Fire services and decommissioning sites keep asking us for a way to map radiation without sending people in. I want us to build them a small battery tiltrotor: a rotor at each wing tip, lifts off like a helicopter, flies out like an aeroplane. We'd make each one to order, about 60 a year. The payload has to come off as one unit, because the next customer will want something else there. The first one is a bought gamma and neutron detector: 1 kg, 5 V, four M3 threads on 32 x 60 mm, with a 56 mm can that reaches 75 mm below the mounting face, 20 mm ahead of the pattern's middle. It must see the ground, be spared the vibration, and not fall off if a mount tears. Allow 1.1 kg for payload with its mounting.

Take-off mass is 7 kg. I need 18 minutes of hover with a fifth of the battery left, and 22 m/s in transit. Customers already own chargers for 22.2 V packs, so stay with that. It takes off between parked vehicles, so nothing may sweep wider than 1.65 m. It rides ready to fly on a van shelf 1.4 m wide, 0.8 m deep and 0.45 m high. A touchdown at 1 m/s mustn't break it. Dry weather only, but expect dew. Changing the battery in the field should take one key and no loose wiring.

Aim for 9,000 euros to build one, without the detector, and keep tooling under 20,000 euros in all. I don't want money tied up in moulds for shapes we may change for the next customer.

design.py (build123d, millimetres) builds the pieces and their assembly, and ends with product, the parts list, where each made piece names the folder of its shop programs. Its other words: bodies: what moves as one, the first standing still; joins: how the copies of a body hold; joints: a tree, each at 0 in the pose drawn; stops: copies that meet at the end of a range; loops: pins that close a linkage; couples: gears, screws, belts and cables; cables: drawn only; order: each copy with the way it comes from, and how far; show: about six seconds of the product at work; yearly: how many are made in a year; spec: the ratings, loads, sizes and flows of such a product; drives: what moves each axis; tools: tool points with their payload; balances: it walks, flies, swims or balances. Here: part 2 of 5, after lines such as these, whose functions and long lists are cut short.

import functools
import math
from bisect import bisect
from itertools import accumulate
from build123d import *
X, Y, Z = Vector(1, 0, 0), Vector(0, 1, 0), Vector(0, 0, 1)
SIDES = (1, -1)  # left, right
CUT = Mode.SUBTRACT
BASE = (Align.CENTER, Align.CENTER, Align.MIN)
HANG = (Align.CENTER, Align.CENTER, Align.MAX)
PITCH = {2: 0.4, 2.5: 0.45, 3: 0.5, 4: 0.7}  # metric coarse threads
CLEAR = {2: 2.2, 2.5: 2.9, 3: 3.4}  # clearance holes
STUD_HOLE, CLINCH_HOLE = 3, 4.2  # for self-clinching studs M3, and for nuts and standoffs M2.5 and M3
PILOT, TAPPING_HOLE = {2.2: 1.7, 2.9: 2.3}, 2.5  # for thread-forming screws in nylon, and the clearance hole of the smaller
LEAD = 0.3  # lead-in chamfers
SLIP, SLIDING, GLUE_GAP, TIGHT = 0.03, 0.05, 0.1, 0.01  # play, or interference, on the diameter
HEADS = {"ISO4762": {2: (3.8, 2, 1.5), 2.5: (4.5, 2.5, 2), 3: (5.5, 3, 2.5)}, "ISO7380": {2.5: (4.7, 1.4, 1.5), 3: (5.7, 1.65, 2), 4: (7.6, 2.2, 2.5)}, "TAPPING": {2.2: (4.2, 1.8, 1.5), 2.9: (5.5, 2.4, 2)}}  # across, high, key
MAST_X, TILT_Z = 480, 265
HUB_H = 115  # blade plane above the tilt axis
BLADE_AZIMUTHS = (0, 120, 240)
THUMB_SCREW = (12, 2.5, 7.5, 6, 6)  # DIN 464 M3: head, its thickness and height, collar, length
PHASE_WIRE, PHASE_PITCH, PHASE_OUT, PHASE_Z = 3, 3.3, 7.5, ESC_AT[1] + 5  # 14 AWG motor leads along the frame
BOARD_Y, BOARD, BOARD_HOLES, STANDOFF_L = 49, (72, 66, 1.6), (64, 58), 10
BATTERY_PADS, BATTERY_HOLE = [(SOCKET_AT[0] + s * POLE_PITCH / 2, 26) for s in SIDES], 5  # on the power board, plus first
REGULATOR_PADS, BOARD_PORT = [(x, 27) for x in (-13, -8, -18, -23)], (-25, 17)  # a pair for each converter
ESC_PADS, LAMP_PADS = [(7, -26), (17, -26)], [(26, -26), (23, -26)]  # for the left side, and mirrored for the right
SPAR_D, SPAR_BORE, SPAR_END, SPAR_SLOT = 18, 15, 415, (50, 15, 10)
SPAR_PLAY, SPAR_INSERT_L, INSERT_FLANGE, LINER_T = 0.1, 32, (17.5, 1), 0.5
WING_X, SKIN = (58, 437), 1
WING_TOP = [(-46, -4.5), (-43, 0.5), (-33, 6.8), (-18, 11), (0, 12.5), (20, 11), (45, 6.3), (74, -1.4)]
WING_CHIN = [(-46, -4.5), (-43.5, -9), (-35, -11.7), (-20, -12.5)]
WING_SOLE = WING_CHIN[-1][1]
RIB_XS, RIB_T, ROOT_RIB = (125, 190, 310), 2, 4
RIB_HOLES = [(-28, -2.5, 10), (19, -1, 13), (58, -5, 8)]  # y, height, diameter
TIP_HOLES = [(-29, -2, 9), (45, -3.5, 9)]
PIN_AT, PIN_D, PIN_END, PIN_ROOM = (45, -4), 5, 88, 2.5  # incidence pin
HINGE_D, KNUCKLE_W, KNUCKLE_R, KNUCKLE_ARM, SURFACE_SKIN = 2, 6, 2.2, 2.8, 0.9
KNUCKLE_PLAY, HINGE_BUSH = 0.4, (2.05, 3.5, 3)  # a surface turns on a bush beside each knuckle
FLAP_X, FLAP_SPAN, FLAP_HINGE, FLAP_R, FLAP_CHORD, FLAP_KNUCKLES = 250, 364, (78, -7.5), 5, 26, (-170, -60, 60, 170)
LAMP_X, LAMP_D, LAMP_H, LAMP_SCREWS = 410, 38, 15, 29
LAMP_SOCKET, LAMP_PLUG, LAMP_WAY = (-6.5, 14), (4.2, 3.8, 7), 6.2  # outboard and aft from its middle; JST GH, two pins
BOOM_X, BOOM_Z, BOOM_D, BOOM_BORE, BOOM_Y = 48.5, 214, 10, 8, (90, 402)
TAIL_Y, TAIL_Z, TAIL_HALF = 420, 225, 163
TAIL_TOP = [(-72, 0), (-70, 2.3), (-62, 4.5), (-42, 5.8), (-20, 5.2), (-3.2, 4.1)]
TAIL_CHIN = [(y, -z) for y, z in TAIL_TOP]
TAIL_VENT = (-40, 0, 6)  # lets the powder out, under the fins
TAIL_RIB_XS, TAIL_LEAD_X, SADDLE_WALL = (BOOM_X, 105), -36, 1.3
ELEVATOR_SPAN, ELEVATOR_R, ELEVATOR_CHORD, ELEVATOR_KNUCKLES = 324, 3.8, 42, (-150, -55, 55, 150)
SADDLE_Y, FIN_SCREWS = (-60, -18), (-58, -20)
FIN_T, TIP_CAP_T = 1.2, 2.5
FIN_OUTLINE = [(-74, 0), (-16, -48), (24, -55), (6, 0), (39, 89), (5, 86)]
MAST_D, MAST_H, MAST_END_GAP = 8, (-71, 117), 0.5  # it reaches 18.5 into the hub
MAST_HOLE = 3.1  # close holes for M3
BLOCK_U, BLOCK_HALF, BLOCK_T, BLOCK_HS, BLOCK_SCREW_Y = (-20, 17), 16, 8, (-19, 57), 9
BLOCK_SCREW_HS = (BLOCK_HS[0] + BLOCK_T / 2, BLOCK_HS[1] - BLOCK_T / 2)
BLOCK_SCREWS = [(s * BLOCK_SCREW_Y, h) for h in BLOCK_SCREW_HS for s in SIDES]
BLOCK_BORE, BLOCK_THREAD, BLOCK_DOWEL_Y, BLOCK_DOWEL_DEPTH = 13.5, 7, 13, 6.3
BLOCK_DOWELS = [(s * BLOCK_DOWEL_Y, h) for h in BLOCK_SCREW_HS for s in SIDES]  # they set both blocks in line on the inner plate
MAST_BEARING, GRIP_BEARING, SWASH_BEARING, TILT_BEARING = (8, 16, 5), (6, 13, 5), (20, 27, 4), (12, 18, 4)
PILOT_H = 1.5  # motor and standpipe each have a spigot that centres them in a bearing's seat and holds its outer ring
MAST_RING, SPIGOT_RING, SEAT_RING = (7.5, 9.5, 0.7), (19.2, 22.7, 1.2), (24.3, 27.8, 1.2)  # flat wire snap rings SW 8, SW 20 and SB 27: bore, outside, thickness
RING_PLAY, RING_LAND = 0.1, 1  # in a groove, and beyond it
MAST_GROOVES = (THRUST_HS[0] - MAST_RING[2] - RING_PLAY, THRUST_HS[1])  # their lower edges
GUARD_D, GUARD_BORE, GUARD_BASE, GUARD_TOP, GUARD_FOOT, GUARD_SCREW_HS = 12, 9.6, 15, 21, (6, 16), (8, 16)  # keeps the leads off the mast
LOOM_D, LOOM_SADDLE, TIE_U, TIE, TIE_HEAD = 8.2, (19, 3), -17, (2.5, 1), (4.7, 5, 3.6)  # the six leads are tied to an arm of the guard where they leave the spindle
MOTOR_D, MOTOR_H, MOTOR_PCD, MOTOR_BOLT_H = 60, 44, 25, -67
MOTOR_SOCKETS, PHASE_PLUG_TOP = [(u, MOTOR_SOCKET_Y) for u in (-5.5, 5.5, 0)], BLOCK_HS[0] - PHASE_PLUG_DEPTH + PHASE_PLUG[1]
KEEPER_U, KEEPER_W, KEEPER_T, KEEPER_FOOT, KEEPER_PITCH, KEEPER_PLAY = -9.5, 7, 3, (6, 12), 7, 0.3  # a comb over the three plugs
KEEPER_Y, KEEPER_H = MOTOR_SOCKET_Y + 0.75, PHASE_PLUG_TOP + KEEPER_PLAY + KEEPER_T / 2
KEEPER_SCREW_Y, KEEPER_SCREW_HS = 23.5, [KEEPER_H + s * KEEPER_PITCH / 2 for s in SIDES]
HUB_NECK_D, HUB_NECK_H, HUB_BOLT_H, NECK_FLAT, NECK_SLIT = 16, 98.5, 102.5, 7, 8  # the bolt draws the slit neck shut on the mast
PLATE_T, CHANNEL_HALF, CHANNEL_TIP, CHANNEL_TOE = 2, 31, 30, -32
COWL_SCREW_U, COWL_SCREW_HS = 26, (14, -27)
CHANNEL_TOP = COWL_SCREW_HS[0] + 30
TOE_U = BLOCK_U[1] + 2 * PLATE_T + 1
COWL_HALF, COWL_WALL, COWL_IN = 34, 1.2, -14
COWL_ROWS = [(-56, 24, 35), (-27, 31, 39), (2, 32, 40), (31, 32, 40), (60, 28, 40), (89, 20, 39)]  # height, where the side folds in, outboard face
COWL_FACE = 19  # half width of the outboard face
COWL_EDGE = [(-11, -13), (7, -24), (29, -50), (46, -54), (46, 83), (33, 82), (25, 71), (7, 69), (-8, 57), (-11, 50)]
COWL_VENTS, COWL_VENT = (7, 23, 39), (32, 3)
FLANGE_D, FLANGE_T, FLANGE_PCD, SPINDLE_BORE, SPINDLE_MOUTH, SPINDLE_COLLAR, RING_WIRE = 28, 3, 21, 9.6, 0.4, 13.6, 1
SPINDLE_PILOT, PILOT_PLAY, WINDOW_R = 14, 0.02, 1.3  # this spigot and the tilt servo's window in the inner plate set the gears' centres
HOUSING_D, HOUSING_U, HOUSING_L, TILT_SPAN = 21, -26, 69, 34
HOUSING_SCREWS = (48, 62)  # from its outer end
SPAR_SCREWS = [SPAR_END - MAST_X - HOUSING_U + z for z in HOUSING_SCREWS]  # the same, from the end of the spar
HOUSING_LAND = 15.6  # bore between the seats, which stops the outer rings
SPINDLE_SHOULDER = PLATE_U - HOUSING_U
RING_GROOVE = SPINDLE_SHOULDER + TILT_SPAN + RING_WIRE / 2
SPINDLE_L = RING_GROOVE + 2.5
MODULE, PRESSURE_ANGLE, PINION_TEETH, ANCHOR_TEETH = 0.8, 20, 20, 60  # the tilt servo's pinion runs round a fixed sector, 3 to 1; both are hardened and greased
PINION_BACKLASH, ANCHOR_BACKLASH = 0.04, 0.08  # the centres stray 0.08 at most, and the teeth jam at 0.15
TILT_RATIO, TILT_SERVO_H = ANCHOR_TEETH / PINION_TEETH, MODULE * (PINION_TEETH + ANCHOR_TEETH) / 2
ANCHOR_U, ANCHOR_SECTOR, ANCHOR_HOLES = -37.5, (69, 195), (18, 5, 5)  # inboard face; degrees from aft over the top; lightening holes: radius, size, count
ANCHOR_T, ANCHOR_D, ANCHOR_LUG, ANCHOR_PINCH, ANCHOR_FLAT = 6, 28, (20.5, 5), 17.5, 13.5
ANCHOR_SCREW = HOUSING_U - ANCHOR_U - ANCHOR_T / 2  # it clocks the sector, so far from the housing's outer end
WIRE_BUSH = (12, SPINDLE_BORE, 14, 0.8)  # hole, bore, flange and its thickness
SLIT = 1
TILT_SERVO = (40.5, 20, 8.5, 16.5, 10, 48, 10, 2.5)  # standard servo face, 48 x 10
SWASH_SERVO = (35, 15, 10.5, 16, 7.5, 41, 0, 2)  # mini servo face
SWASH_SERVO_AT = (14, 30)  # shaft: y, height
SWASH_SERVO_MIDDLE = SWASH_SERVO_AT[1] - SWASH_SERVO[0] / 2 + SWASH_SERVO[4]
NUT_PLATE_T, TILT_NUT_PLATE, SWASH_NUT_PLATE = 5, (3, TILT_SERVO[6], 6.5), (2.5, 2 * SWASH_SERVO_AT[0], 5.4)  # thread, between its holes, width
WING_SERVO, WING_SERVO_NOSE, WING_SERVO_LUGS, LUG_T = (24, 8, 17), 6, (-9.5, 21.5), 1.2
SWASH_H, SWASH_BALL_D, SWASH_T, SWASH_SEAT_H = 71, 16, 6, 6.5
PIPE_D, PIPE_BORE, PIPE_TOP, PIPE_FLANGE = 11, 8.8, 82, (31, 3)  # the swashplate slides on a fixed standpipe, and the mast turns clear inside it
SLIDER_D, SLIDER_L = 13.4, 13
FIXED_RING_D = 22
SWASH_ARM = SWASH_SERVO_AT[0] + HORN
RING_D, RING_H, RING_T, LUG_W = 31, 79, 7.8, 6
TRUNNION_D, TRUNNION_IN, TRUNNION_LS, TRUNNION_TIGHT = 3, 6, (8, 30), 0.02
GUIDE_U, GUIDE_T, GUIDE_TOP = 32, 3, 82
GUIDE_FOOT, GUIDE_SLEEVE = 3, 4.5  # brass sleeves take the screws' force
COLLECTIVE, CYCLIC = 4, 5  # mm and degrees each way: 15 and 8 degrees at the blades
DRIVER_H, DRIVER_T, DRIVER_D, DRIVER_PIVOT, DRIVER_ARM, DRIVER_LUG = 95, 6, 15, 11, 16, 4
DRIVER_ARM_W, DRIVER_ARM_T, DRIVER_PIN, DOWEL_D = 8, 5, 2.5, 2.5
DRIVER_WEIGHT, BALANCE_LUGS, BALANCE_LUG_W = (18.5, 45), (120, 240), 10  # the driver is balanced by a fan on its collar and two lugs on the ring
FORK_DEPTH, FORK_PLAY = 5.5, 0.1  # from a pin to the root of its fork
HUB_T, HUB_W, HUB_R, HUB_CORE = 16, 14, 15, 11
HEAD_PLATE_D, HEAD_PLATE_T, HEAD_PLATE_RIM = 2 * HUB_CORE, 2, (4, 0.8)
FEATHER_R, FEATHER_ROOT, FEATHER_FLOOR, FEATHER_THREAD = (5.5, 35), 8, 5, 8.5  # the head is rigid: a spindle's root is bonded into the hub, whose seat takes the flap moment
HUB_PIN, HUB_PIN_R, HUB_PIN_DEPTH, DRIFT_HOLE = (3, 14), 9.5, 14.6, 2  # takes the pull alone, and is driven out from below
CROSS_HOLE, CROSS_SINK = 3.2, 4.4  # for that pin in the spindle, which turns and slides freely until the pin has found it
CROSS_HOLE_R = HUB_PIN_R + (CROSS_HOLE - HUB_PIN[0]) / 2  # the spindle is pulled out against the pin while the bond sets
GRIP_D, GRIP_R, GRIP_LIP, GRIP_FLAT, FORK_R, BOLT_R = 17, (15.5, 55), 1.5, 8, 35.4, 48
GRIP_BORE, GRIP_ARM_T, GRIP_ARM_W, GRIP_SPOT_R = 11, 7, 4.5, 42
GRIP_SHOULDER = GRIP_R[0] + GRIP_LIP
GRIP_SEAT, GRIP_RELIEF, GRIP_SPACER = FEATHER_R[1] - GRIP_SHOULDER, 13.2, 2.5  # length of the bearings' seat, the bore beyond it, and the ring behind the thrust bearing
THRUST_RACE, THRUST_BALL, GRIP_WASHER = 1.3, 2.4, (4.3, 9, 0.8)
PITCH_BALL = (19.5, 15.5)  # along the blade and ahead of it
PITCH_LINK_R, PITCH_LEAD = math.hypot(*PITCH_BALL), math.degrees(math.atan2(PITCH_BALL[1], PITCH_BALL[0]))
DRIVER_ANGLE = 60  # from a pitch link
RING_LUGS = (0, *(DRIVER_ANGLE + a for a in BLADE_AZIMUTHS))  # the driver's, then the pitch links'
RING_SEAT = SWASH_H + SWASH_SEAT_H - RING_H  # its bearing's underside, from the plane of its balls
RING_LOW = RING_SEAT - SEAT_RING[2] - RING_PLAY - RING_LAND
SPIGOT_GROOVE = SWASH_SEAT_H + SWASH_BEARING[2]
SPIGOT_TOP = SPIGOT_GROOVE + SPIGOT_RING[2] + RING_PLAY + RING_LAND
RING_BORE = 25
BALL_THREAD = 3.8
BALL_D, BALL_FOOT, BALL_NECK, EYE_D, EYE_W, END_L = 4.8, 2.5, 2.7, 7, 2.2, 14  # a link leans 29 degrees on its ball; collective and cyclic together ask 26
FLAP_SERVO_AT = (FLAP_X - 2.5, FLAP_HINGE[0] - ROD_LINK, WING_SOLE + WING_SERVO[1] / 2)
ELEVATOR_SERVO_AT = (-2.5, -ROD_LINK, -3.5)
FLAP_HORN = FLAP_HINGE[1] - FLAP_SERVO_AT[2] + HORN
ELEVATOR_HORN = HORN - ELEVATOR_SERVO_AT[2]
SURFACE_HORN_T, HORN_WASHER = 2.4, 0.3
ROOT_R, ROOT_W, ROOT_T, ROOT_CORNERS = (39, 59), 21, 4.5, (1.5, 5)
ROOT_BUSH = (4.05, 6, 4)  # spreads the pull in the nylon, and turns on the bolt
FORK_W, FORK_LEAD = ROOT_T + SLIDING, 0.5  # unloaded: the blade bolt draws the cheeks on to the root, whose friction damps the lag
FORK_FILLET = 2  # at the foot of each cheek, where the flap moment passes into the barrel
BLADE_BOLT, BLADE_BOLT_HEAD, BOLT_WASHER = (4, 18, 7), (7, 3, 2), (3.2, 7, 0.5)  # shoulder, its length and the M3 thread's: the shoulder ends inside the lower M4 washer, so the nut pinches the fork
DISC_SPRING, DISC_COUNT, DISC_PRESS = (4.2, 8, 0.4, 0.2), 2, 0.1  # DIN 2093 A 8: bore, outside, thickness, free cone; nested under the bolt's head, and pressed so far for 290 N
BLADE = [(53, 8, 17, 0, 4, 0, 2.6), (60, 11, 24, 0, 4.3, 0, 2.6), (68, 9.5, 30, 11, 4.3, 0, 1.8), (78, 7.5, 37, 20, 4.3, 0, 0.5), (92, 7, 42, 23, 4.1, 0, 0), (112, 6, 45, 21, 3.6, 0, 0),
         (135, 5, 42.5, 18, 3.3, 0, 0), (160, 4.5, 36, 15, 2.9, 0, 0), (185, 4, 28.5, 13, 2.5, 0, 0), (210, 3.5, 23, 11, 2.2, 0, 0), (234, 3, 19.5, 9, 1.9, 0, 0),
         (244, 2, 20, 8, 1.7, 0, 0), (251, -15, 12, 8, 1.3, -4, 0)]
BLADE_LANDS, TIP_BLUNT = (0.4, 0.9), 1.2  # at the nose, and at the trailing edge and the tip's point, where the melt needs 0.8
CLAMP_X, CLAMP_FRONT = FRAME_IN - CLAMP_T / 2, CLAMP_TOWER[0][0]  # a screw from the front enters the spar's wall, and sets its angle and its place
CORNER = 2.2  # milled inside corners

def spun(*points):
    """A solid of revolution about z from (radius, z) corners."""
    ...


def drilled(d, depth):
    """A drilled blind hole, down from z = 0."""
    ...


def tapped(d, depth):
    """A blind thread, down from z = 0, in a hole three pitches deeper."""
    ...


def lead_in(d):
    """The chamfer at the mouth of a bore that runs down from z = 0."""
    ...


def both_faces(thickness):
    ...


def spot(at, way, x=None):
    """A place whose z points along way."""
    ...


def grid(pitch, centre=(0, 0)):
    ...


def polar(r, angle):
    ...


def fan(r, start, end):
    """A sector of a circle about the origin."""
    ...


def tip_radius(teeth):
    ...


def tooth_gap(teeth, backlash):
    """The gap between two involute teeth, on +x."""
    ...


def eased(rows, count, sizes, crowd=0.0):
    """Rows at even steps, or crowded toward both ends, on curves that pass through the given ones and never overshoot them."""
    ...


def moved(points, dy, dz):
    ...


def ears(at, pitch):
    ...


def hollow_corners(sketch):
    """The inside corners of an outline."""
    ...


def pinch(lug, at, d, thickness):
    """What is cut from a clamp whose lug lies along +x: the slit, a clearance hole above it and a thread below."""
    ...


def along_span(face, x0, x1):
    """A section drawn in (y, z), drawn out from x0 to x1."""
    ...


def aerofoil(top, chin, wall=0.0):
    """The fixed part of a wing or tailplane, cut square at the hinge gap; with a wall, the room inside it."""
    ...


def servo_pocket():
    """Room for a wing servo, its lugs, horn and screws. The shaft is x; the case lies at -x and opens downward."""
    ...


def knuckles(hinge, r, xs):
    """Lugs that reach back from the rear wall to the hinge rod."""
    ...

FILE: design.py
def rod_way(at, d, x0, x1):
    return Solid.make_cylinder(d / 2, x1 - x0, Plane((x0, *at), z_dir=X))


@functools.cache
def make_left_wing():
    root, tip = WING_X
    socket = MAST_X + HOUSING_U - HOUSING_L
    with BuildPart() as room:  # ribs, sleeves and pads stay standing in it
        add(along_span(aerofoil(WING_TOP, WING_CHIN, SKIN), root + ROOT_RIB, tip - RIB_T))
        add(along_span(Face.make_rect(20, 40, Plane((FLAP_HINGE[0] - FLAP_R + 8, 0))), root, tip), mode=CUT)
        for x in (*RIB_XS, FLAP_X, socket - RIB_T / 2):
            with Locations((x, 0, 0)):
                Box(RIB_T, 200, 40, mode=CUT)
        with Locations((socket, 0, 0)):
            Box(tip - socket, HOUSING_D + 2.4, 40, align=(Align.MIN, Align.CENTER, Align.CENTER), mode=CUT)
        with Locations(*[(LAMP_X, s * LAMP_SCREWS / 2, WING_SOLE) for s in SIDES]):
            Box(6, 7, 8, align=BASE, mode=CUT)
        with Locations((root, PIN_AT[0], PIN_AT[1])):
            Box(PIN_END + PIN_ROOM + RIB_T - root, PIN_D + 3, 40, align=(Align.MIN, Align.CENTER, Align.CENTER), mode=CUT)
        with Locations(Vector(FLAP_SERVO_AT) + (-5, 6, -6)):
            Box(29, 41, 14, align=BASE, mode=CUT)
    with BuildPart() as wing:
        add(along_span(aerofoil(WING_TOP, WING_CHIN), root, tip))
        add(room.part, mode=CUT)
        add(rod_way(FLAP_HINGE, 2 * FLAP_R + 1, root, tip), mode=CUT)
        add(knuckles(FLAP_HINGE, FLAP_R, [FLAP_X + x for x in FLAP_KNUCKLES]))
        add([rod_way(FLAP_HINGE, HINGE_D + 0.1, root, tip), rod_way((0, 0), SPAR_D + 0.3, root, tip), rod_way((0, 0), HOUSING_D + 0.3, socket, tip), rod_way(PIN_AT, PIN_D + 0.2, root, PIN_END + PIN_ROOM)], mode=CUT)
        add([rod_way((y, z), d, root, socket + 1) for y, z, d in RIB_HOLES[:2]] + [rod_way(RIB_HOLES[2][:2], RIB_HOLES[2][2], root, FLAP_X - 30)], mode=CUT)
        add([rod_way((y, z), d, tip - 2 * RIB_T, tip) for y, z, d in TIP_HOLES], mode=CUT)
        with Locations(FLAP_SERVO_AT):
            add(servo_pocket(), mode=CUT)
        with Locations(*[(MAST_X + HOUSING_U - u, 0, 0) for u in HOUSING_SCREWS]):
            Cylinder(3.1, 20, align=HANG, mode=CUT)
        with Locations(*[(LAMP_X, s * LAMP_SCREWS / 2, WING_SOLE) for s in SIDES]):
            Cylinder(PILOT[2.2] / 2, 7, align=BASE, mode=CUT)
        with Locations(Vector(LAMP_X, 0, WING_SOLE) + LAMP_SOCKET):
            Cylinder(LAMP_WAY / 2, LAMP_PLUG[2], mode=CUT)
    return wing.part


def make_right_wing():
    with BuildPart() as wing:
        add(mirror(make_left_wing(), Plane.YZ, mode=Mode.PRIVATE))
    return wing.part


def bush_seats(notches):
    """Where each hinge bush starts, beside its notch, and the way that it points."""
    return [(x + way * (KNUCKLE_W / 2 + KNUCKLE_PLAY), way) for x in notches for way in [-math.copysign(1, x)]]


def control_surface(span, r, chord, drop, notches, horn):
    """A hollow flap about the x axis, with its horn under the middle. drop: how far its trailing edge lies below the hinge."""
    def section(wall, end):
        with BuildSketch() as sketch:
            Circle(r - wall)
            ends = [(end, (r - wall) * s + (-drop + 0.5 * s - r * s) * end / chord) for s in (-1, 1)]
            lean = [math.atan2(e[1] - (r - wall) * s, end) for e, s in zip(ends, (-1, 1))]
            starts = [(-s * (r - wall) * math.sin(a), s * (r - wall) * math.cos(a)) for a, s in zip(lean, (-1, 1))]
            Polygon(starts[0], *ends, starts[1], align=None)
        return sketch.face()

    throat, mouth = KNUCKLE_R + 0.3, KNUCKLE_R + 0.3 + (r + 1) / 4
    hollow, boss = chord * (r - SURFACE_SKIN - 0.5) / (r - 0.5), KNUCKLE_PLAY + HINGE_BUSH[2] + 1
    with BuildPart() as room:
        add(along_span(section(SURFACE_SKIN, hollow), 1.5 - span / 2, span / 2 - 1.5))
        with Locations(*[(x + s * (KNUCKLE_W + boss) / 2, HINGE_BUSH[1] / 2 + 1, 0) for x in notches for s in SIDES]):
            Box(boss, 2 * r, 20, align=(Align.CENTER, Align.MAX, Align.CENTER), mode=CUT)
        Box(6, 40, 20, mode=CUT)
    with BuildPart() as surface:
        add(along_span(section(0, chord), -span / 2, span / 2))
        add(room.part, mode=CUT)
        with BuildSketch(*[Plane.YZ.offset(x) for x in notches]):  # room for the knuckles, and the way out for the powder
            Circle(throat)
            Polygon((0, throat), (-r - 1, mouth), (-r - 1, -mouth), (0, -throat), align=None)
        extrude(amount=KNUCKLE_W / 2 + KNUCKLE_PLAY, both=True, mode=CUT)
        with BuildSketch(Plane.YZ):
            Polygon((-3, -horn), (3, -horn), (14, 1 - r + (r - drop - 0.5) * 14 / chord), (0, 2 - r), align=None)
            with Locations((0, -horn)):
                Circle(3)
                Circle(CLEAR[2] / 2, mode=CUT)
        extrude(amount=SURFACE_HORN_T / 2, both=True)
        add(rod_way((0, 0), HINGE_D + 0.3, -span / 2, span / 2), mode=CUT)
        with Locations(*[spot((x, 0, 0), X * way) for x, way in bush_seats(notches)]):
            Cylinder((HINGE_BUSH[1] + GLUE_GAP) / 2, HINGE_BUSH[2], align=BASE, mode=CUT)
    return surface.part


def make_flaperon():
    return control_surface(FLAP_SPAN, FLAP_R, FLAP_CHORD, FLAP_R - 0.5, FLAP_KNUCKLES, FLAP_HORN)


def make_elevator():
    return control_surface(ELEVATOR_SPAN, ELEVATOR_R, ELEVATOR_CHORD, 0, ELEVATOR_KNUCKLES, ELEVATOR_HORN)


def make_tailplane():
    with BuildPart() as room:
        add(along_span(aerofoil(TAIL_TOP, TAIL_CHIN, SURFACE_SKIN), RIB_T - TAIL_HALF, TAIL_HALF - RIB_T))
        add(along_span(Face.make_rect(20, 40, Plane((8.4 - ELEVATOR_R, 0))), -TAIL_HALF, TAIL_HALF), mode=CUT)
        with Locations(*[(s * x, 0, 0) for s in SIDES for x in TAIL_RIB_XS]):
            Box(RIB_T, 200, 40, mode=CUT)
        with Locations(*[(s * TAIL_HALF, y, 0) for s in SIDES for y in FIN_SCREWS]):
            Box(18, 5, 20, mode=CUT)
        with Locations(Vector(ELEVATOR_SERVO_AT) + (-5, 6, 0)):
            Box(29, 41, 40, mode=CUT)
    with BuildPart() as tail:
        add(along_span(aerofoil(TAIL_TOP, TAIL_CHIN), -TAIL_HALF, TAIL_HALF))
        add(room.part, mode=CUT)
        with BuildSketch(Plane.XY.offset(ELEVATOR_SERVO_AT[2] - WING_SERVO[1] / 2)):  # blister round the servo
            with Locations((ELEVATOR_SERVO_AT[0] - 5, ELEVATOR_SERVO_AT[1] + 6)):
                RectangleRounded(28, 40.4, 2)
        extrude(amount=5)
        with BuildSketch(Plane.XZ.offset(-SADDLE_Y[1])):
            with Locations(*[(s * BOOM_X, BOOM_Z - TAIL_Z) for s in SIDES]):
                Circle(BOOM_D / 2 + SADDLE_WALL)
                Rectangle(8, TAIL_Z - BOOM_Z - 4.4, align=(Align.CENTER, Align.MIN))
        extrude(amount=SADDLE_Y[1] - SADDLE_Y[0])
        with Locations(*[spot((s * BOOM_X, SADDLE_Y[1], BOOM_Z - TAIL_Z), Y) for s in SIDES]):
            Cylinder(BOOM_D / 2 + 0.1, 60, align=HANG, mode=CUT)
        add(rod_way((0, 0), 2 * ELEVATOR_R + 1, -TAIL_HALF, TAIL_HALF), mode=CUT)
        add(knuckles((0, 0), ELEVATOR_R, ELEVATOR_KNUCKLES))
        add([rod_way((0, 0), HINGE_D + 0.1, -TAIL_HALF, TAIL_HALF), rod_way(TAIL_VENT[:2], TAIL_VENT[2], -TAIL_HALF, -30), rod_way(TAIL_VENT[:2], TAIL_VENT[2], 30, TAIL_HALF)], mode=CUT)
        with Locations(ELEVATOR_SERVO_AT):
            add(servo_pocket(), mode=CUT)
        with Locations(*[spot((s * TAIL_HALF, y, 0), X * s) for s in SIDES for y in FIN_SCREWS]):
            Cylinder(PILOT[2.2] / 2, 7, align=HANG, mode=CUT)
    return tail.part


def make_fin():
    with BuildPart() as fin:
        with BuildSketch() as outline:
            Polygon(*FIN_OUTLINE, align=None)
            fillet(outline.vertices(), 1)
            with Locations(*[(y, 0) for y in FIN_SCREWS]):
                Circle(TAPPING_HOLE / 2, mode=CUT)
        extrude(amount=FIN_T / 2, both=True)
    return fin.part


def make_tail_tip():
    with BuildPart() as cap:
        extrude(aerofoil(TAIL_TOP, TAIL_CHIN), amount=TIP_CAP_T / 2, both=True)
        with Locations(*[(y, 0) for y in FIN_SCREWS]):
            Cylinder(TAPPING_HOLE / 2, TIP_CAP_T, mode=CUT)
    return cap.part


# ======== Tilt joint


def make_tilt_housing():
    """Seats for two 6701 bearings, a socket for the spar, and a thread that clocks the sector. z runs inboard from its outer end."""
    r, seat, land, socket, width = HOUSING_D / 2, (TILT_BEARING[1] - TIGHT) / 2, HOUSING_LAND / 2, (SPAR_D + SPAR_PLAY) / 2, TILT_BEARING[2]
    with BuildPart() as housing:
        with BuildSketch(Plane.XZ):
            Polygon((seat + LEAD, 0), (r - LEAD, 0), (r, LEAD), (r, HOUSING_L - LEAD), (r - LEAD, HOUSING_L), (socket + LEAD, HOUSING_L), (socket, HOUSING_L - LEAD),
                    (socket, TILT_SPAN + LEAD), (seat, TILT_SPAN), (seat, TILT_SPAN - width), (land, TILT_SPAN - width), (land, width), (seat, width), (seat, LEAD), align=None)
        revolve(axis=Axis.Z)
        with Locations(*[spot((0, 0, z), X) for z in HOUSING_SCREWS]):
            Cylinder(MAST_HOLE / 2, HOUSING_D, align=BASE, mode=CUT)
        with Locations(spot((0, 0, ANCHOR_SCREW), X)):
            Cylinder(3 / 2, HOUSING_D, align=BASE, mode=CUT)
    return housing.part


def make_spar_insert():
    """Bonded into the spar's end up to its flange, with the housing's two screws in it to clock it. It keeps the wires off the carbon.."""
    r, bore, mouth, (flange, t) = (SPAR_BORE - GLUE_GAP) / 2, SPINDLE_BORE / 2, SPINDLE_MOUTH, INSERT_FLANGE
    with BuildPart() as insert:
        with BuildSketch(Plane.XZ):
            Polygon((bore + mouth, -t), (flange / 2, -t), (flange / 2, 0), (r, 0), (r, SPAR_INSERT_L - 0.5), (r - 0.5, SPAR_INSERT_L), (bore + mouth, SPAR_INSERT_L), (bore, SPAR_INSERT_L - mouth), (bore, mouth - t), align=None)
        revolve(axis=Axis.Z)
        with Locations(*[spot((0, 0, z), X) for z in SPAR_SCREWS]):
            Cylinder(3 / 2, SPAR_BORE, align=BASE, mode=CUT)
    return insert.part


def flange_screws():
    return [polar(FLANGE_PCD / 2, 45 + 90 * k) for k in range(4)]


def make_tilt_spindle():
    """Hollow for the wires, with both mouths countersunk, and a spigot that holds their bush. z runs inboard from the face of its flange."""
    r, bore, mouth, pilot, bush = TILT_BEARING[0] / 2, SPINDLE_BORE / 2, SPINDLE_MOUTH, (SPINDLE_PILOT - PILOT_PLAY) / 2, WIRE_BUSH[0] / 2
    with BuildPart() as spindle:
        with BuildSketch(Plane.XZ):
            Polygon((bore + mouth, 0), (bush, 0), (bush, -PLATE_T), (pilot - LEAD, -PLATE_T), (pilot, LEAD - PLATE_T), (pilot, 0),
                    (FLANGE_D / 2, 0), (FLANGE_D / 2, FLANGE_T), (SPINDLE_COLLAR / 2, FLANGE_T), (SPINDLE_COLLAR / 2, SPINDLE_SHOULDER), (r, SPINDLE_SHOULDER), (r, SPINDLE_L - LEAD),
                    (r - LEAD, SPINDLE_L), (bore + mouth, SPINDLE_L), (bore, SPINDLE_L - mouth), (bore, mouth), align=None)
            with Locations((r, RING_GROOVE)):
                Circle(RING_WIRE / 2, mode=CUT)  # for a DIN 7993 A12 ring
        revolve(axis=Axis.Z)
        with Locations(*flange_screws()):
            Cylinder(3 / 2, FLANGE_T, align=BASE, mode=CUT)
    return spindle.part


def anchor_holes():
    (r, _, count), (start, end) = ANCHOR_HOLES, ANCHOR_SECTOR
    return [polar(r, start + (end - start) * (k + 1) / (count + 1)) for k in range(count)]


def anchor_outline():
    """Before its teeth and its slit are cut."""
    with BuildSketch() as outline:
        add(fan(tip_radius(ANCHOR_TEETH), *ANCHOR_SECTOR))
        Circle(ANCHOR_D / 2)
        Rectangle(ANCHOR_LUG[0], 2 * ANCHOR_LUG[1], align=(Align.MIN, Align.CENTER))
        fillet(hollow_corners(outline.sketch_local), CORNER)
        with Locations((0, -ANCHOR_FLAT)):
            Rectangle(ANCHOR_D, ANCHOR_D, align=(Align.CENTER, Align.MAX), mode=CUT)
    return outline.face()


def make_tilt_anchor():
    """The fixed sector that the tilt servo's pinion runs round, in (y, height)."""
    (start, end), step = ANCHOR_SECTOR, 360 / ANCHOR_TEETH
    with BuildPart() as anchor:
        with BuildSketch():
            add(anchor_outline())
            with PolarLocations(0, round((end - start) / step) + 1, start, end - start, endpoint=True):
                add(tooth_gap(ANCHOR_TEETH, ANCHOR_BACKLASH), mode=CUT)
            Circle(HOUSING_D / 2, mode=CUT)
            with Locations(*anchor_holes()):
                Circle(ANCHOR_HOLES[1] / 2, mode=CUT)
        extrude(amount=ANCHOR_T / 2, both=True)
        with Locations(*both_faces(ANCHOR_T)):
            add(lead_in(HOUSING_D), mode=CUT)
        add(pinch(ANCHOR_LUG, ANCHOR_PINCH, 3, ANCHOR_T), mode=CUT)
        with Locations(spot((0, 0, 0), -Y)):
            Cylinder(MAST_HOLE / 2, ANCHOR_D, align=BASE, mode=CUT)
    return anchor.part


# ======== Nacelle


def motor_screws():
    return [polar(MOTOR_PCD / 2, 90 * k) for k in range(4)]


def make_bearing_block():
    """One 688 bearing. Its seat and four M3 on a 25 circle also take the motor below, or the standpipe above.."""
    with BuildPart() as block:
        with BuildSketch():
            with Locations((sum(BLOCK_U) / 2, 0)):
                RectangleRounded(BLOCK_U[1] - BLOCK_U[0], 2 * BLOCK_HALF, 1.5)
            Circle(BLOCK_BORE / 2, mode=CUT)
            with Locations(*motor_screws()):
                Circle(CLEAR[3] / 2, mode=CUT)
        extrude(amount=BLOCK_T)
        r, floor = (MAST_BEARING[1] - TIGHT) / 2, BLOCK_T - PILOT_H - MAST_BEARING[2]
        add(spun((0, floor), (r, floor), (r, BLOCK_T - LEAD), (r + LEAD, BLOCK_T), (0, BLOCK_T)), mode=CUT)
        with Locations(*[spot((u, s * BLOCK_SCREW_Y, BLOCK_T / 2), X * way) for u, way in zip(BLOCK_U, (-1, 1)) for s in SIDES]):
            add(tapped(3, BLOCK_THREAD), mode=CUT)
        with Locations(*[spot((BLOCK_U[0], s * BLOCK_DOWEL_Y, BLOCK_T / 2), -X) for s in SIDES]):
            add(drilled(DOWEL_D - TIGHT, BLOCK_DOWEL_DEPTH + 1), mode=CUT)
    return block.part


def servo_holes(servo):
    length, _, _, _, nose, along, across, _ = servo
    return sorted(set(grid((along, across), (length / 2 - nose, 0))))


TILT_SERVO_SCREWS = moved(servo_holes(TILT_SERVO), 0, TILT_SERVO_H)


def tilt_window(stock=0):
    """It fits the tilt servo's case toward the spindle and away from it."""
    length, width, _, _, nose, *_ = TILT_SERVO
    with BuildSketch() as window:
        with Locations((length / 2 - nose, TILT_SERVO_H)):
            RectangleRounded(length + 1 - 2 * stock, width + SLIDING - 2 * stock, WINDOW_R - stock)
    return window.face()


def make_inner_plate(stock=0):
    """In (y, height). stock: what is left to mill in the spindle's bore and the servo's window."""
    length, width, _, _, nose, along, _, _ = TILT_SERVO
    middle, low, high = length / 2 - nose, TILT_SERVO_H - width / 2 - 4, TILT_SERVO_H + width / 2 + 4
    with BuildPart() as plate:
        with BuildSketch() as outline:
            front, back = middle - along / 2 - 4.5, middle + along / 2 + 4.5
            Polygon((-BLOCK_HALF, BLOCK_HS[0]), (BLOCK_HALF, BLOCK_HS[0]), (BLOCK_HALF, 2), (back, low), (back, high), (BLOCK_HALF, BLOCK_HS[1]), (front, BLOCK_HS[1]), (front, low), align=None)
            fillet(outline.vertices(), 3)
            add(tilt_window(stock), mode=CUT)
            Circle(SPINDLE_PILOT / 2 - stock, mode=CUT)
            with Locations(*BLOCK_SCREWS, *flange_screws(), *TILT_SERVO_SCREWS):
                Circle(CLEAR[3] / 2, mode=CUT)
            with Locations(*BLOCK_DOWELS):
                Circle((DOWEL_D + SLIP) / 2, mode=CUT)
        extrude(amount=PLATE_T / 2, both=True)
    return plate.part


SWASH_SERVO_SCREWS = [(s * SWASH_SERVO_AT[0], SWASH_SERVO_AT[1] - x) for s in SIDES for x, _ in servo_holes(SWASH_SERVO)]

def make_servo_channel():
    """The outer plate, folded outward at both edges to carry the cowl.."""
    u, t = BLOCK_U[1], PLATE_T
    with BuildPart() as channel:
        with BuildSketch(Plane.XY.offset(BLOCK_HS[0])):
            with Locations((u, 0)):
                RectangleRounded(40, 2 * CHANNEL_HALF, 2 * t, align=(Align.MIN, Align.CENTER))
            with Locations((u + t, 0)):
                RectangleRounded(40, 2 * (CHANNEL_HALF - t), t, align=(Align.MIN, Align.CENTER), mode=CUT)
            split(bisect_by=Plane.YZ.offset(CHANNEL_TIP), keep=Keep.BOTTOM)
        extrude(amount=CHANNEL_TOP - BLOCK_HS[0])
        with BuildSketch(Plane.YZ.offset(u)):
            Polygon((-24, CHANNEL_TOP), (24, CHANNEL_TOP), (BLOCK_HALF, BLOCK_HS[1]), (-BLOCK_HALF, BLOCK_HS[1]), align=None)
        extrude(amount=t)
        with Locations(*[(TOE_U, s * (CHANNEL_HALF - t / 2), CHANNEL_TOE) for s in SIDES]):
            Box(CHANNEL_TIP - TOE_U, t, BLOCK_HS[0] - CHANNEL_TOE, align=(Align.MIN, Align.CENTER, Align.MIN))
        with BuildSketch(Plane.YZ.offset(u)):
            with Locations(*[(s * SWASH_SERVO_AT[0], SWASH_SERVO_MIDDLE) for s in SIDES]):
                Rectangle(SWASH_SERVO[1] + 0.5, SWASH_SERVO[0] + 0.5)
            with Locations(*BLOCK_SCREWS):
                Circle(CLEAR[3] / 2)
            with Locations(*SWASH_SERVO_SCREWS):
                Circle(CLEAR[2.5] / 2)
            with Locations(*[(0, h) for h in GUARD_SCREW_HS], *[(s * KEEPER_SCREW_Y, h) for s in SIDES for h in KEEPER_SCREW_HS]):  # one channel serves both sides
                Circle(TAPPING_HOLE / 2)
        extrude(amount=t, mode=CUT)
        with Locations(*[spot((COWL_SCREW_U, 0, h), Y) for h in COWL_SCREW_HS]):
            Cylinder(CLINCH_HOLE / 2, 2 * CHANNEL_HALF, mode=CUT)
    return channel.part


def make_nut_plate(d, pitch, width):
    """Two threads behind a servo's ears, where a spanner would have no room.."""
    with BuildPart() as plate:
        with BuildSketch():
            SlotCenterToCenter(pitch + 2, width)
            with Locations(*ears((0, 0), pitch)):
                Circle(d / 2, mode=CUT)
        extrude(amount=NUT_PLATE_T)
    return plate.part


def make_tilt_nut_plate():
    return make_nut_plate(*TILT_NUT_PLATE)


def make_swash_nut_plate():
    return make_nut_plate(*SWASH_NUT_PLATE)


def make_swash_guide():
    """Its slot keeps the fixed ring from turning.."""
    u, h = BLOCK_U[1] + PLATE_T, BLOCK_SCREW_HS[1]
    with BuildPart() as guide:
        with BuildSketch(Plane.XZ):
            Polygon((u, h - 5), (u + GUIDE_FOOT, h - 5), (GUIDE_U + GUIDE_T, h + 3), (GUIDE_U + GUIDE_T, GUIDE_TOP), (GUIDE_U, GUIDE_TOP), (GUIDE_U, h + 7), (u, h + 4), align=None)
        extrude(amount=5, both=True)
        with BuildSketch(Plane.YZ.offset(u)):
            with Locations((0, h)):
                SlotCenterToCenter(2 * BLOCK_SCREW_Y, 7.6)
                with Locations((BLOCK_SCREW_Y, 0), (-BLOCK_SCREW_Y, 0)):
                    Circle(GUIDE_SLEEVE / 2 + 0.1, mode=CUT)
        extrude(amount=GUIDE_FOOT)
        with BuildSketch(Plane.YZ.offset(GUIDE_U)):
            with Locations((0, SWASH_H)):
                SlotCenterToCenter(2 * COLLECTIVE + 1, TRUNNION_D + 0.3, rotation=90)
        extrude(amount=GUIDE_T, mode=CUT)
    return guide.part


def cowl_body(wall):
    half = COWL_HALF - wall
    sections = []
    for h, fold, face in COWL_ROWS:
        side = [(COWL_IN - wall, half), (fold - wall / 2, half), (face - wall, COWL_FACE - wall / 2)]
        wire = Wire.make_polygon([(u, y, h) for u, y in side + [(u, -y) for u, y in side[::-1]]])
        sections.append(wire.fillet_2d(4 - wall, [v for v in wire.vertices() if v.X > 0]))
    return Solid.make_loft(sections)


def make_cowl():
    with BuildPart() as cowl:
        add(cowl_body(0))
        add(cowl_body(COWL_WALL), mode=CUT)
        with BuildSketch(Plane.XZ) as edge:
            Polygon(*COWL_EDGE, align=None)
            fillet(edge.vertices(), 3)
        extrude(amount=COWL_HALF + 1, both=True, mode=Mode.INTERSECT)
        with Locations(*[spot((COWL_SCREW_U, s * CHANNEL_HALF, h), Y * s) for s in SIDES for h in COWL_SCREW_HS]):
            Cylinder(3.5, COWL_HALF - CHANNEL_HALF - 0.5, align=BASE)
            Cylinder(CLEAR[2.5] / 2, 6, align=BASE, mode=CUT)
        with BuildSketch(Plane.YZ.offset(34.5)):
            with Locations(*[(0, h) for h in COWL_VENTS]):
                SlotOverall(*COWL_VENT)
        extrude(amount=10, mode=CUT)
    return cowl.part


def make_mast():
    with BuildPart() as mast:
        with BuildSketch(Plane.XZ):
            r, (low, top) = MAST_D / 2, MAST_H
            Polygon((0, low), (r - 0.5, low), (r, low + 0.5), (r, top - 0.5), (r - 0.5, top), (0, top), align=None)
            with Locations(*[(MAST_RING[0] / 2, h) for h in MAST_GROOVES]):
                Rectangle(r, MAST_RING[2] + RING_PLAY, align=Align.MIN, mode=CUT)
        revolve(axis=Axis.Z)
        with Locations(*[spot((0, 0, h), X) for h in (MOTOR_BOLT_H, HUB_BOLT_H)]):
            Cylinder(MAST_HOLE / 2, MAST_D, mode=CUT)
        with Locations(spot((0, 0, DRIVER_H), X)):  # the driver's pin
            Cylinder((DOWEL_D + SLIP) / 2, MAST_D, mode=CUT)
    return mast.part


def make_mast_guard():
    """Stands on the lower bearing block, and is screwed to the channel."""
    low, (width, height), (reach, thick) = BLOCK_HS[0] + BLOCK_T, GUARD_FOOT, LOOM_SADDLE
    with BuildPart() as guard:
        with Locations((0, 0, low)):
            Cylinder(GUARD_D / 2, GUARD_TOP - low, align=BASE)
            Cylinder(GUARD_BASE / 2, -LOOM_D / 2 - low, align=BASE)
        with Locations((0, 0, -LOOM_D / 2)):
            Box(reach, LOOM_D, thick, align=(Align.MAX, Align.CENTER, Align.MAX))
        with Locations((0, 0, sum(GUARD_SCREW_HS) / 2)):
            Box(BLOCK_U[1], width, height, align=(Align.MIN, Align.CENTER, Align.CENTER))
        Cylinder(GUARD_BORE / 2, 2 * GUARD_TOP, mode=CUT)
        with Locations(*[spot((BLOCK_U[1], 0, h), X) for h in GUARD_SCREW_HS]):
            Cylinder(PILOT[2.2] / 2, 6, align=HANG, mode=CUT)
    return guard.part


def make_plug_keeper():
    """Its slots straddle the motor's leads, so that their plugs can't rise. z = 0 is its middle, and it is turned over for the other side.."""
    thick, height = KEEPER_FOOT
    with BuildPart() as keeper:
        with BuildSketch():
            with Locations((BLOCK_U[1], KEEPER_Y)):
                Rectangle(BLOCK_U[1] - KEEPER_U, KEEPER_W, align=(Align.MAX, Align.CENTER))
            with Locations(*moved(MOTOR_SOCKETS, 0, -KEEPER_W / 2)):
                SlotCenterToCenter(KEEPER_W, PHASE_WIRE + KEEPER_PLAY, rotation=90, mode=CUT)
        extrude(amount=KEEPER_T / 2, both=True)
        with Locations((BLOCK_U[1], KEEPER_Y, 0)):
            Box(thick, KEEPER_W, height, align=(Align.MAX, Align.CENTER, Align.CENTER))
        with Locations(*[spot((BLOCK_U[1], KEEPER_SCREW_Y, h - KEEPER_H), X) for h in KEEPER_SCREW_HS]):
            Cylinder(PILOT[2.2] / 2, thick, align=HANG, mode=CUT)
    return keeper.part


# ======== Swashplate


def make_standpipe():
    """z = 0 is the top of the upper bearing block.."""
    r, bore, top, (flange, t), spigot = PIPE_D / 2, PIPE_BORE / 2, PIPE_TOP - BLOCK_HS[1], PIPE_FLANGE, (MAST_BEARING[1] - SLIP) / 2
    with BuildPart() as pipe:
        with BuildSketch(Plane.XZ):
            Polygon((bore, 0), (BLOCK_BORE / 2, 0), (BLOCK_BORE / 2, -PILOT_H), (spigot - LEAD, -PILOT_H), (spigot, LEAD - PILOT_H), (spigot, 0), (flange / 2, 0), (flange / 2, t),
                    (r, t), (r, top - LEAD), (r - LEAD, top), (bore, top), align=None)
        revolve(axis=Axis.Z)
        with Locations(*motor_screws()):
            Cylinder(3 / 2, t, align=BASE, mode=CUT)
    return pipe.part


def make_swash_ball():
    """Slides on the standpipe, greased, and never turns."""
    with BuildPart() as ball:
        Sphere((SWASH_BALL_D - SLIDING) / 2)
        Cylinder(SLIDER_D / 2, SLIDER_L)
        Cylinder((PIPE_D + SLIDING) / 2, SWASH_BALL_D, mode=CUT)
        with Locations(*both_faces(SLIDER_L)):
            add(lead_in(PIPE_D + SLIDING), mode=CUT)
        with Locations(spot((0, 0, 0), X)):
            Cylinder((TRUNNION_D + SLIP) / 2, SWASH_BALL_D, mode=CUT)
    return ball.part


def make_fixed_ring():
    """z = 0 is the plane of its trunnions and balls."""
    arm, top = SWASH_ARM - BALL_FOOT, SPIGOT_TOP
    with BuildPart() as ring:
        with BuildSketch() as outline:
            Circle(FIXED_RING_D / 2)
            RectangleRounded(LUG_W, 2 * arm, 0.5)
            fillet(hollow_corners(outline.sketch_local), 5)
        extrude(amount=SWASH_T / 2, both=True)
        Cylinder(FIXED_RING_D / 2, SWASH_SEAT_H, align=BASE)
        r, root, land = (SWASH_BEARING[0] + TIGHT) / 2, SPIGOT_RING[0] / 2, top - RING_LAND
        add(spun((0, 0), (r, 0), (r, SPIGOT_GROOVE), (root, SPIGOT_GROOVE), (root, land), (r, land), (r, top - LEAD), (r - LEAD, top), (0, top)))
        Cylinder(SWASH_BALL_D / 2, 30, mode=CUT)
        with Locations((0, 0, top)):
            add(lead_in(SWASH_BALL_D), mode=CUT)
        with Locations(spot((0, 0, 0), X)):
            Cylinder((TRUNNION_D - TRUNNION_TIGHT) / 2, FIXED_RING_D + 2, mode=CUT)
        with Locations(*[spot((0, s * arm, 0), Y * s) for s in SIDES]):
            add(tapped(2, BALL_THREAD), mode=CUT)
    return ring.part


def make_turning_ring():
    """z = 0 is the plane of its balls. Its bearing lies between a lip and a snap ring."""
    arm, r, lip = PITCH_LINK_R - BALL_FOOT, (SWASH_BEARING[1] - TIGHT) / 2, RING_SEAT + SWASH_BEARING[2]
    root, land = SEAT_RING[1] / 2, RING_LOW + RING_LAND
    with BuildPart() as ring:
        with BuildSketch(Plane.XY.offset(RING_LOW)) as outline:
            Circle(RING_D / 2)
            for angles, width in ((RING_LUGS, LUG_W - 1), (BALANCE_LUGS, BALANCE_LUG_W)):
                with Locations(*[Rot(0, 0, a) * Pos(arm / 2, 0) for a in angles]):
                    RectangleRounded(arm, width, 0.5)
            fillet(hollow_corners(outline.sketch_local), CORNER)
        extrude(amount=RING_T)
        add(spun((0, RING_LOW), (r + LEAD, RING_LOW), (r, RING_LOW + LEAD), (r, land), (root, land), (root, RING_SEAT), (r, RING_SEAT), (r, lip), (RING_BORE / 2, lip), (RING_BORE / 2, RING_T), (0, RING_T)), mode=CUT)
        with Locations(*[spot(polar(arm, a), polar(1, a)) for a in RING_LUGS]):
            add(tapped(2, BALL_THREAD), mode=CUT)
    return ring.part


def make_driver_collar():
    """Pinned to the mast in line with the first blade, and turned over for the other rotor.."""
    r, half = DRIVER_WEIGHT
    with BuildPart() as collar:
        with BuildSketch() as outline:
            add(fan(r, 180 - half, 180 + half))
            Circle(DRIVER_D / 2)
            Rectangle(DRIVER_PIVOT + 2.5, DRIVER_LUG, align=(Align.MIN, Align.CENTER))
            fillet(hollow_corners(outline.sketch_local), 1.6)
            Circle((MAST_D + SLIP) / 2, mode=CUT)
        extrude(amount=DRIVER_T / 2, both=True)
        with Locations(*both_faces(DRIVER_T)):
            add(lead_in(MAST_D), mode=CUT)
        with Locations(spot((DRIVER_PIVOT, 0, 0), Y)):
            Cylinder((DRIVER_PIN + SLIP) / 2, DRIVER_LUG, mode=CUT)
        with Locations(spot((0, 0, 0), polar(1, PITCH_LEAD + DRIVER_ANGLE))):
            Cylinder((DOWEL_D - TIGHT) / 2, DRIVER_D, mode=CUT)
    return collar.part


def make_driver_arm():
    """Forked at both ends, with its pins along z.."""
    with BuildPart() as arm:
        with BuildSketch():
            SlotCenterPoint((DRIVER_ARM / 2, 0), (DRIVER_ARM, 0), DRIVER_ARM_T)
            with Locations((0, 0), (DRIVER_ARM, 0)):
                Circle((DRIVER_PIN - TIGHT) / 2, mode=CUT)
        extrude(amount=DRIVER_ARM_W / 2, both=True)
        with BuildSketch(Plane.XZ):
            with Locations((0, 0), (DRIVER_ARM, 0)):
                Rectangle(2 * FORK_DEPTH, DRIVER_LUG + FORK_PLAY)
        extrude(amount=DRIVER_ARM_T, both=True, mode=CUT)
    return arm.part


# ======== Rotor head


def make_hub():
    """z = 0 is the blade plane."""
    neck, seat, bolt, r = HUB_NECK_H - HUB_H, MAST_H[1] + MAST_END_GAP - HUB_H, HUB_BOLT_H - HUB_H, MAST_D / 2
    with BuildPart() as hub:
        with BuildSketch() as outline:
            Circle(HUB_CORE)
            for a in BLADE_AZIMUTHS:
                with Locations(Rot(0, 0, a) * Pos(HUB_R / 2, 0)):
                    RectangleRounded(HUB_R, HUB_W, 1)
            fillet(hollow_corners(outline.sketch_local), 4.5)
        extrude(amount=HUB_T / 2, both=True)
        with BuildSketch(Plane.XY.offset(neck)):
            Circle(HUB_NECK_D / 2)
            Rectangle(2 * NECK_FLAT, 2 * HUB_NECK_D, mode=Mode.INTERSECT)
        extrude(amount=-neck)
        add(spun((0, neck), (r + LEAD, neck), (r, neck + LEAD), (r, seat), (0, seat)), mode=CUT)
        Cylinder(3 / 2, HUB_T, mode=CUT)
        with Locations(spot((0, 0, bolt), X)):
            Cylinder(MAST_HOLE / 2, HUB_NECK_D, mode=CUT)
        with Locations((0, 0, neck)):
            Box(SLIT, 2 * HUB_NECK_D, NECK_SLIT, align=BASE, mode=CUT)
        with Locations(*[spot(polar(HUB_R, a), polar(1, a)) for a in BLADE_AZIMUTHS]):
            Cylinder(FEATHER_ROOT / 2, HUB_R - FEATHER_FLOOR, align=HANG, mode=CUT)
            add(lead_in(FEATHER_ROOT), mode=CUT)
        with Locations(*[(*polar(HUB_PIN_R, a), HUB_T / 2) for a in BLADE_AZIMUTHS]):
            Cylinder((HUB_PIN[0] + SLIP) / 2, HUB_PIN_DEPTH, align=HANG, mode=CUT)
            Cylinder(DRIFT_HOLE / 2, HUB_T, align=HANG, mode=CUT)
    return hub.part


def make_head_plate():
    r = HEAD_PLATE_D / 2
    with BuildPart() as plate:
        with BuildSketch(Plane.XZ):
            Polygon((CLEAR[3] / 2, 0), (r, 0), (r, HEAD_PLATE_RIM[1]), (r - HEAD_PLATE_RIM[0], HEAD_PLATE_T), (CLEAR[3] / 2, HEAD_PLATE_T), align=None)
        revolve(axis=Axis.Z)
    return plate.part


def make_feathering_spindle():
    """z is the distance from the mast.."""
    root, r, (inner, outer) = (FEATHER_ROOT - SLIP) / 2, GRIP_BEARING[0] / 2, FEATHER_R
    with BuildPart() as spindle:
        with BuildSketch(Plane.XZ):
            Polygon((0, inner), (root - LEAD, inner), (root, inner + LEAD), (root, GRIP_SHOULDER), (r, GRIP_SHOULDER), (r, outer - LEAD), (r - LEAD, outer), (0, outer), align=None)
        revolve(axis=Axis.Z)
        with Locations((0, 0, outer)):
            add(tapped(4, FEATHER_THREAD), mode=CUT)
        with Locations(*[spot((s * FEATHER_ROOT / 2, 0, CROSS_HOLE_R), X * s) for s in SIDES]):
            add(spun((0, 0), (CROSS_SINK / 2, 0), (CROSS_HOLE / 2, (CROSS_HOLE - CROSS_SINK) / 2), (CROSS_HOLE / 2, -FEATHER_ROOT / 2), (0, -FEATHER_ROOT / 2)), mode=CUT)
    return spindle.part


def make_grip_spacer():
    """Passes the pull from the inner bearing's outer ring to the thrust bearing.."""
    with BuildPart() as spacer:
        Cylinder((GRIP_BEARING[1] - SLIDING) / 2, GRIP_SPACER, align=BASE)
        Cylinder(GRIP_BORE / 2, GRIP_SPACER, align=BASE, mode=CUT)
    return spacer.part


def make_grip():
    """x is the distance from the mast, and the pitch arm points along y."""
    (inner, outer), r, reach = GRIP_R, GRIP_D / 2, PITCH_BALL[1] - BALL_FOOT
    with BuildPart() as grip:
        with BuildSketch():
            Polygon((inner, 0), (outer, 0), (outer, r - 1), (outer - 1, r), (inner, r), align=None)
        revolve(axis=Axis.X)
        with BuildSketch(Plane.YZ.offset(inner)) as arm:
            Circle(r)
            with Locations((reach / 2, 0)):
                RectangleRounded(reach, GRIP_ARM_W, 0.5)
            fillet(hollow_corners(arm.sketch_local), 3.2)
        extrude(amount=GRIP_ARM_T)
        with Locations(spot((GRIP_SHOULDER, 0, 0), X)):  # seat for two 686 bearings and the thrust bearing between them
            seat, relief = (GRIP_BEARING[1] - TIGHT) / 2, GRIP_RELIEF / 2
            add(spun((0, 0), (seat, 0), (seat, GRIP_SEAT), (relief, GRIP_SEAT + LEAD), (relief, outer), (0, outer)), mode=CUT)
            Cylinder(GRIP_BORE / 2, 2 * GRIP_LIP, mode=CUT)
        with BuildSketch(Plane.XZ) as fork:  # with a lead-in
            cheek = [(FORK_R, FORK_W / 2), (outer - FORK_LEAD, FORK_W / 2), (outer, FORK_W / 2 + FORK_LEAD)]
            Polygon(*[(x, -z) for x, z in cheek], *cheek[::-1], align=None)
            fillet(fork.vertices().group_by(Axis.X)[0], FORK_FILLET)
        extrude(amount=GRIP_D, both=True, mode=CUT)
        with Locations(*[(GRIP_SPOT_R, 0, s * (GRIP_FLAT + 1)) for s in SIDES]):
            Box(outer, GRIP_D, 2, align=(Align.MIN, Align.CENTER, Align.CENTER), mode=CUT)
        with Locations((BOLT_R, 0, 0)):
            Cylinder((BLADE_BOLT[0] + SLIP) / 2, GRIP_D, mode=CUT)
        with Locations(spot((PITCH_BALL[0], reach, 0), Y)):
            add(tapped(2, BALL_THREAD), mode=CUT)
    return grip.part


def blade_stations():
    """Radius, leading and trailing edge as (y, z), thickness and the edges' gain, at even steps."""
    return [(r, *((y, droop + y * math.tan(math.radians(twist))) for y in (lead, lead - chord)), thick, gain) for r, lead, chord, twist, thick, droop, gain in eased(BLADE, 36, (1, 2))]


def blade_section(r, nose, tail, thick, gain):
    """A cambered section with a narrow land at each edge, where the mould parts."""
    camber = 0.03 * (nose[0] - tail[0]) * min(1, abs(nose[1] - tail[1]) / 3)
    (front, back), faces = (land + gain for land in BLADE_LANDS), []
    for s in SIDES:
        points = []
        for t in (0, 0.02, 0.07, 0.16, 0.3, 0.5, 0.75, 1):
            half = (front + (back - front) * t) / 2 + (thick - (2 * front + back) / 3) * 1.3 * math.sqrt(t) * (1 - t)
            points.append(Vector(r, nose[0] + (tail[0] - nose[0]) * t, nose[1] + (tail[1] - nose[1]) * t + camber * 4 * t * (1 - t) + s * half))
        faces.append(Edge.make_spline(points, parameters=[0, 0.1, 0.2, 0.33, 0.48, 0.65, 0.84, 1]))
    return Wire([faces[0], Edge.make_line(faces[0] @ 1, faces[1] @ 1), faces[1], Edge.make_line(faces[1] @ 0, faces[0] @ 0)])


@functools.cache
def make_right_blade():
    """Turns anticlockwise, with its leading edge toward +y."""
    with BuildPart() as blade:
        with BuildSketch() as root:
            with Locations((sum(ROOT_R) / 2, 0)):
                Rectangle(ROOT_R[1] - ROOT_R[0], ROOT_W)
            for end, r in zip((0, -1), ROOT_CORNERS):
                fillet(root.vertices().group_by(Axis.X)[end], r)
        extrude(amount=ROOT_T / 2, both=True, taper=2)
        add(Solid.make_loft([blade_section(*station) for station in blade_stations()]))
        tip, lead, chord, *_ = BLADE[-1]
        with Locations((tip, lead - chord + TIP_BLUNT, 0)):
            Box(10, 10, 30, align=(Align.CENTER, Align.MAX, Align.CENTER), mode=CUT)
        with Locations((BOLT_R, 0, 0)):
            Cylinder((ROOT_BUSH[1] + GLUE_GAP) / 2, ROOT_T, mode=CUT)
    return blade.part


def make_left_blade():
    with BuildPart() as blade:
        add(mirror(make_right_blade(), Plane.XZ, mode=Mode.PRIVATE))
    return blade.part


def both_sides(points):
    return [(s * x, y) for s in SIDES for x, y in points]


def make_power_board():
    with BuildPart() as board:
        with BuildSketch():
            Rectangle(*BOARD[:2])
            with Locations(*grid(BOARD_HOLES)):
                Circle(3.2 / 2, mode=CUT)
            for pads, d in ((BATTERY_PADS, BATTERY_HOLE), (both_sides(ESC_PADS), 3.75), (REGULATOR_PADS, 1.75), (both_sides(LAMP_PADS), 0.7)):  # for the wires
                with Locations(*pads):
                    Circle(d / 2, mode=CUT)
        extrude(amount=BOARD[2])
    return board.part


# ======== Bought parts


def make_screw(kind, d, length):
    across, high, key = HEADS[kind][d]
    r, point = across / 2, 0.8 * d if kind == "TAPPING" else 0.12 * d
    crown = {"ISO4762": [(r, 0.9 * high), (0.91 * r, high)], "ISO7380": [(r, 0.15 * high), (0.9 * r, 0.4 * high), (0.42 * r, high)], "TAPPING": [(r, 0.55 * high), (0.66 * r, high)]}[kind]
    with BuildPart() as screw:
        add(spun((0, -length), (0.1 * d if kind == "TAPPING" else d / 2 - point, -length), (d / 2, point - length), (d / 2, 0), (r, 0), *crown, (0, high)))
        with BuildSketch(Plane.XY.offset(high)):
            RegularPolygon(key / 2, 6, major_radius=False)
        extrude(amount=-0.55 * high, mode=CUT)
    return screw.part


def make_blade_bolt():
    """A shoulder screw; its head seats on z = 0."""
    (d, length, end), (across, high, key) = BLADE_BOLT, BLADE_BOLT_HEAD
    tip, neck = -length - end, -length - 3 * PITCH[3]
    with BuildPart() as bolt:
        add(spun((0, tip), (1.2, tip), (1.5, tip + 0.3), (1.5, neck), (1.1, neck), (1.1, -length), (d / 2, -length), (d / 2, 0), (across / 2, 0), (across / 2, high - 0.3), (across / 2 - 0.3, high), (0, high)))
        with BuildSketch(Plane.XY.offset(high)):
            RegularPolygon(key / 2, 6, major_radius=False)
        extrude(amount=-high / 2, mode=CUT)
    return bolt.part


def make_disc_spring():
    """Unloaded; its outer edge stands on z = 0."""
    bore, d, t, cone = DISC_SPRING
    with BuildPart() as disc:
        add(spun((d / 2, 0), (d / 2, t), (bore / 2, cone + t), (bore / 2, cone)))
    return disc.part


def make_thumb_screw():
    """Its knurl is left off."""
    head, t, high, collar, length = THUMB_SCREW
    with BuildPart() as screw:
        add(spun((0, -length), (1.2, -length), (1.5, 0.3 - length), (1.5, 0), (collar / 2, 0), (collar / 2, high - t), (head / 2, high - t), (head / 2, high - 0.3), (head / 2 - 0.3, high), (0, high)))
    return screw.part


def make_nut(d, flats, high, collar=0):
    with BuildPart() as nut:
        with BuildSketch():
            RegularPolygon(flats / 2, 6, major_radius=False)
        extrude(amount=high)
        Cylinder(flats / 2 - 0.2, high + collar, align=BASE)
        Cylinder(d / 2, high + collar, align=BASE, mode=CUT)
    return nut.part


def make_tube(bore, d, length):
    with BuildPart() as tube:
        Cylinder(d / 2, length, align=BASE)
        if bore:
            Cylinder(bore / 2, length, align=BASE, mode=CUT)
    return tube.part


def make_rod(d, length, low=0):
    with BuildPart() as rod:
        add(spun((0, low), (0.4 * d, low), (d / 2, low + 0.1 * d), (d / 2, low + length - 0.1 * d), (0.4 * d, low + length), (0, low + length)))
    return rod.part


def make_spacer(d, length, depth):
    """Tapped M3 at both ends."""
    with BuildPart() as spacer:
        Cylinder(d / 2, length, align=BASE)
        Cylinder(1.5, depth, align=BASE, mode=CUT)
        with Locations((0, 0, length)):
            Cylinder(1.5, depth, align=HANG, mode=CUT)
    return spacer.part


def raceway(bore, d, width, play):
    """Where the two rings of a ball bearing meet."""
    r, deep = (bore + 0.325 * (d - bore)) / 2 - play, 0.05 * (d - bore)
    return [(r, 0.3 * width - play), (r - deep, 0.4 * width - play), (r - deep, 0.6 * width + play), (r, 0.7 * width + play)]


def make_inner_ring(bore, d, width):
    track = raceway(bore, d, width, 0.04)
    with BuildPart() as ring:
        add(spun((bore / 2, 0), (track[0][0], 0), *track, (track[0][0], width), (bore / 2, width)))
    return ring.part


def make_outer_ring(bore, d, width):
    """With balls and shields."""
    track, land = raceway(bore, d, width, 0), d / 2 - 0.14 * (d - bore)
    with BuildPart() as ring:
        add(spun((track[0][0], 0.3), (land, 0.3), (land, 0), (d / 2, 0), (d / 2, width), (land, width), (land, width - 0.3), (track[0][0], width - 0.3), *track[::-1]))
    return ring.part


def make_thrust_shaft_race():
    """The outboard race, with the caged balls that run on the inboard one; these are one ring."""
    bore, d, width = GRIP_BEARING
    with BuildPart() as race:
        with Locations((0, 0, width - THRUST_RACE)):
            add(make_tube(bore, d - 0.2, THRUST_RACE))
        with Locations((0, 0, width / 2 + 0.02)):
            Torus((bore + d) / 4, THRUST_BALL / 2)
    return race.part


def make_snap_ring():
    with BuildPart() as ring:
        Torus(TILT_BEARING[0] / 2, RING_WIRE / 2, major_angle=330, rotation=(0, 0, 15))
    return ring.part


def make_flat_ring(bore, d, t):
    """A snap ring of flat wire, open toward +x."""
    with BuildPart() as ring:
        with BuildSketch():
            add(fan(d / 2, 10, 350))
            Circle(bore / 2, mode=CUT)
        extrude(amount=t)
    return ring.part


def make_spar():
    """Roll-wrapped carbon tube, bought cut and drilled."""
    with BuildPart() as spar:
        add(rod_way((0, 0), SPAR_D, -SPAR_END, SPAR_END))
        add(rod_way((0, 0), SPAR_BORE, -SPAR_END, SPAR_END), mode=CUT)
        with BuildSketch(Plane.XZ):  # the wires enter on the neutral axis
            with Locations(*[(s * SPAR_SLOT[0], 0) for s in SIDES]):
                RectangleRounded(*SPAR_SLOT[1:], 2)
        extrude(amount=SPAR_D, mode=CUT)
        with Locations(*[(s * (SPAR_END - z), 0, 0) for s in SIDES for z in SPAR_SCREWS]):
            Cylinder(MAST_HOLE / 2, SPAR_D, align=HANG, mode=CUT)
        with Locations(*[spot((s * CLAMP_X, 0, 0), -Y) for s in SIDES]):
            Cylinder(MAST_HOLE / 2, SPAR_D, align=BASE, mode=CUT)
    return spar.part


def make_slot_liner():
    with BuildPart() as liner:
        with BuildSketch(Plane.XZ) as ring:
            RectangleRounded(*SPAR_SLOT[1:], 2)
            offset(ring.face(), -LINER_T, mode=CUT)
        extrude(amount=SPAR_D)
        add(rod_way((0, 0), SPAR_D + 2 * LINER_T, -20, 20), mode=Mode.INTERSECT)
        add(rod_way((0, 0), SPAR_BORE - 2 * LINER_T, -20, 20), mode=CUT)
    return liner.part
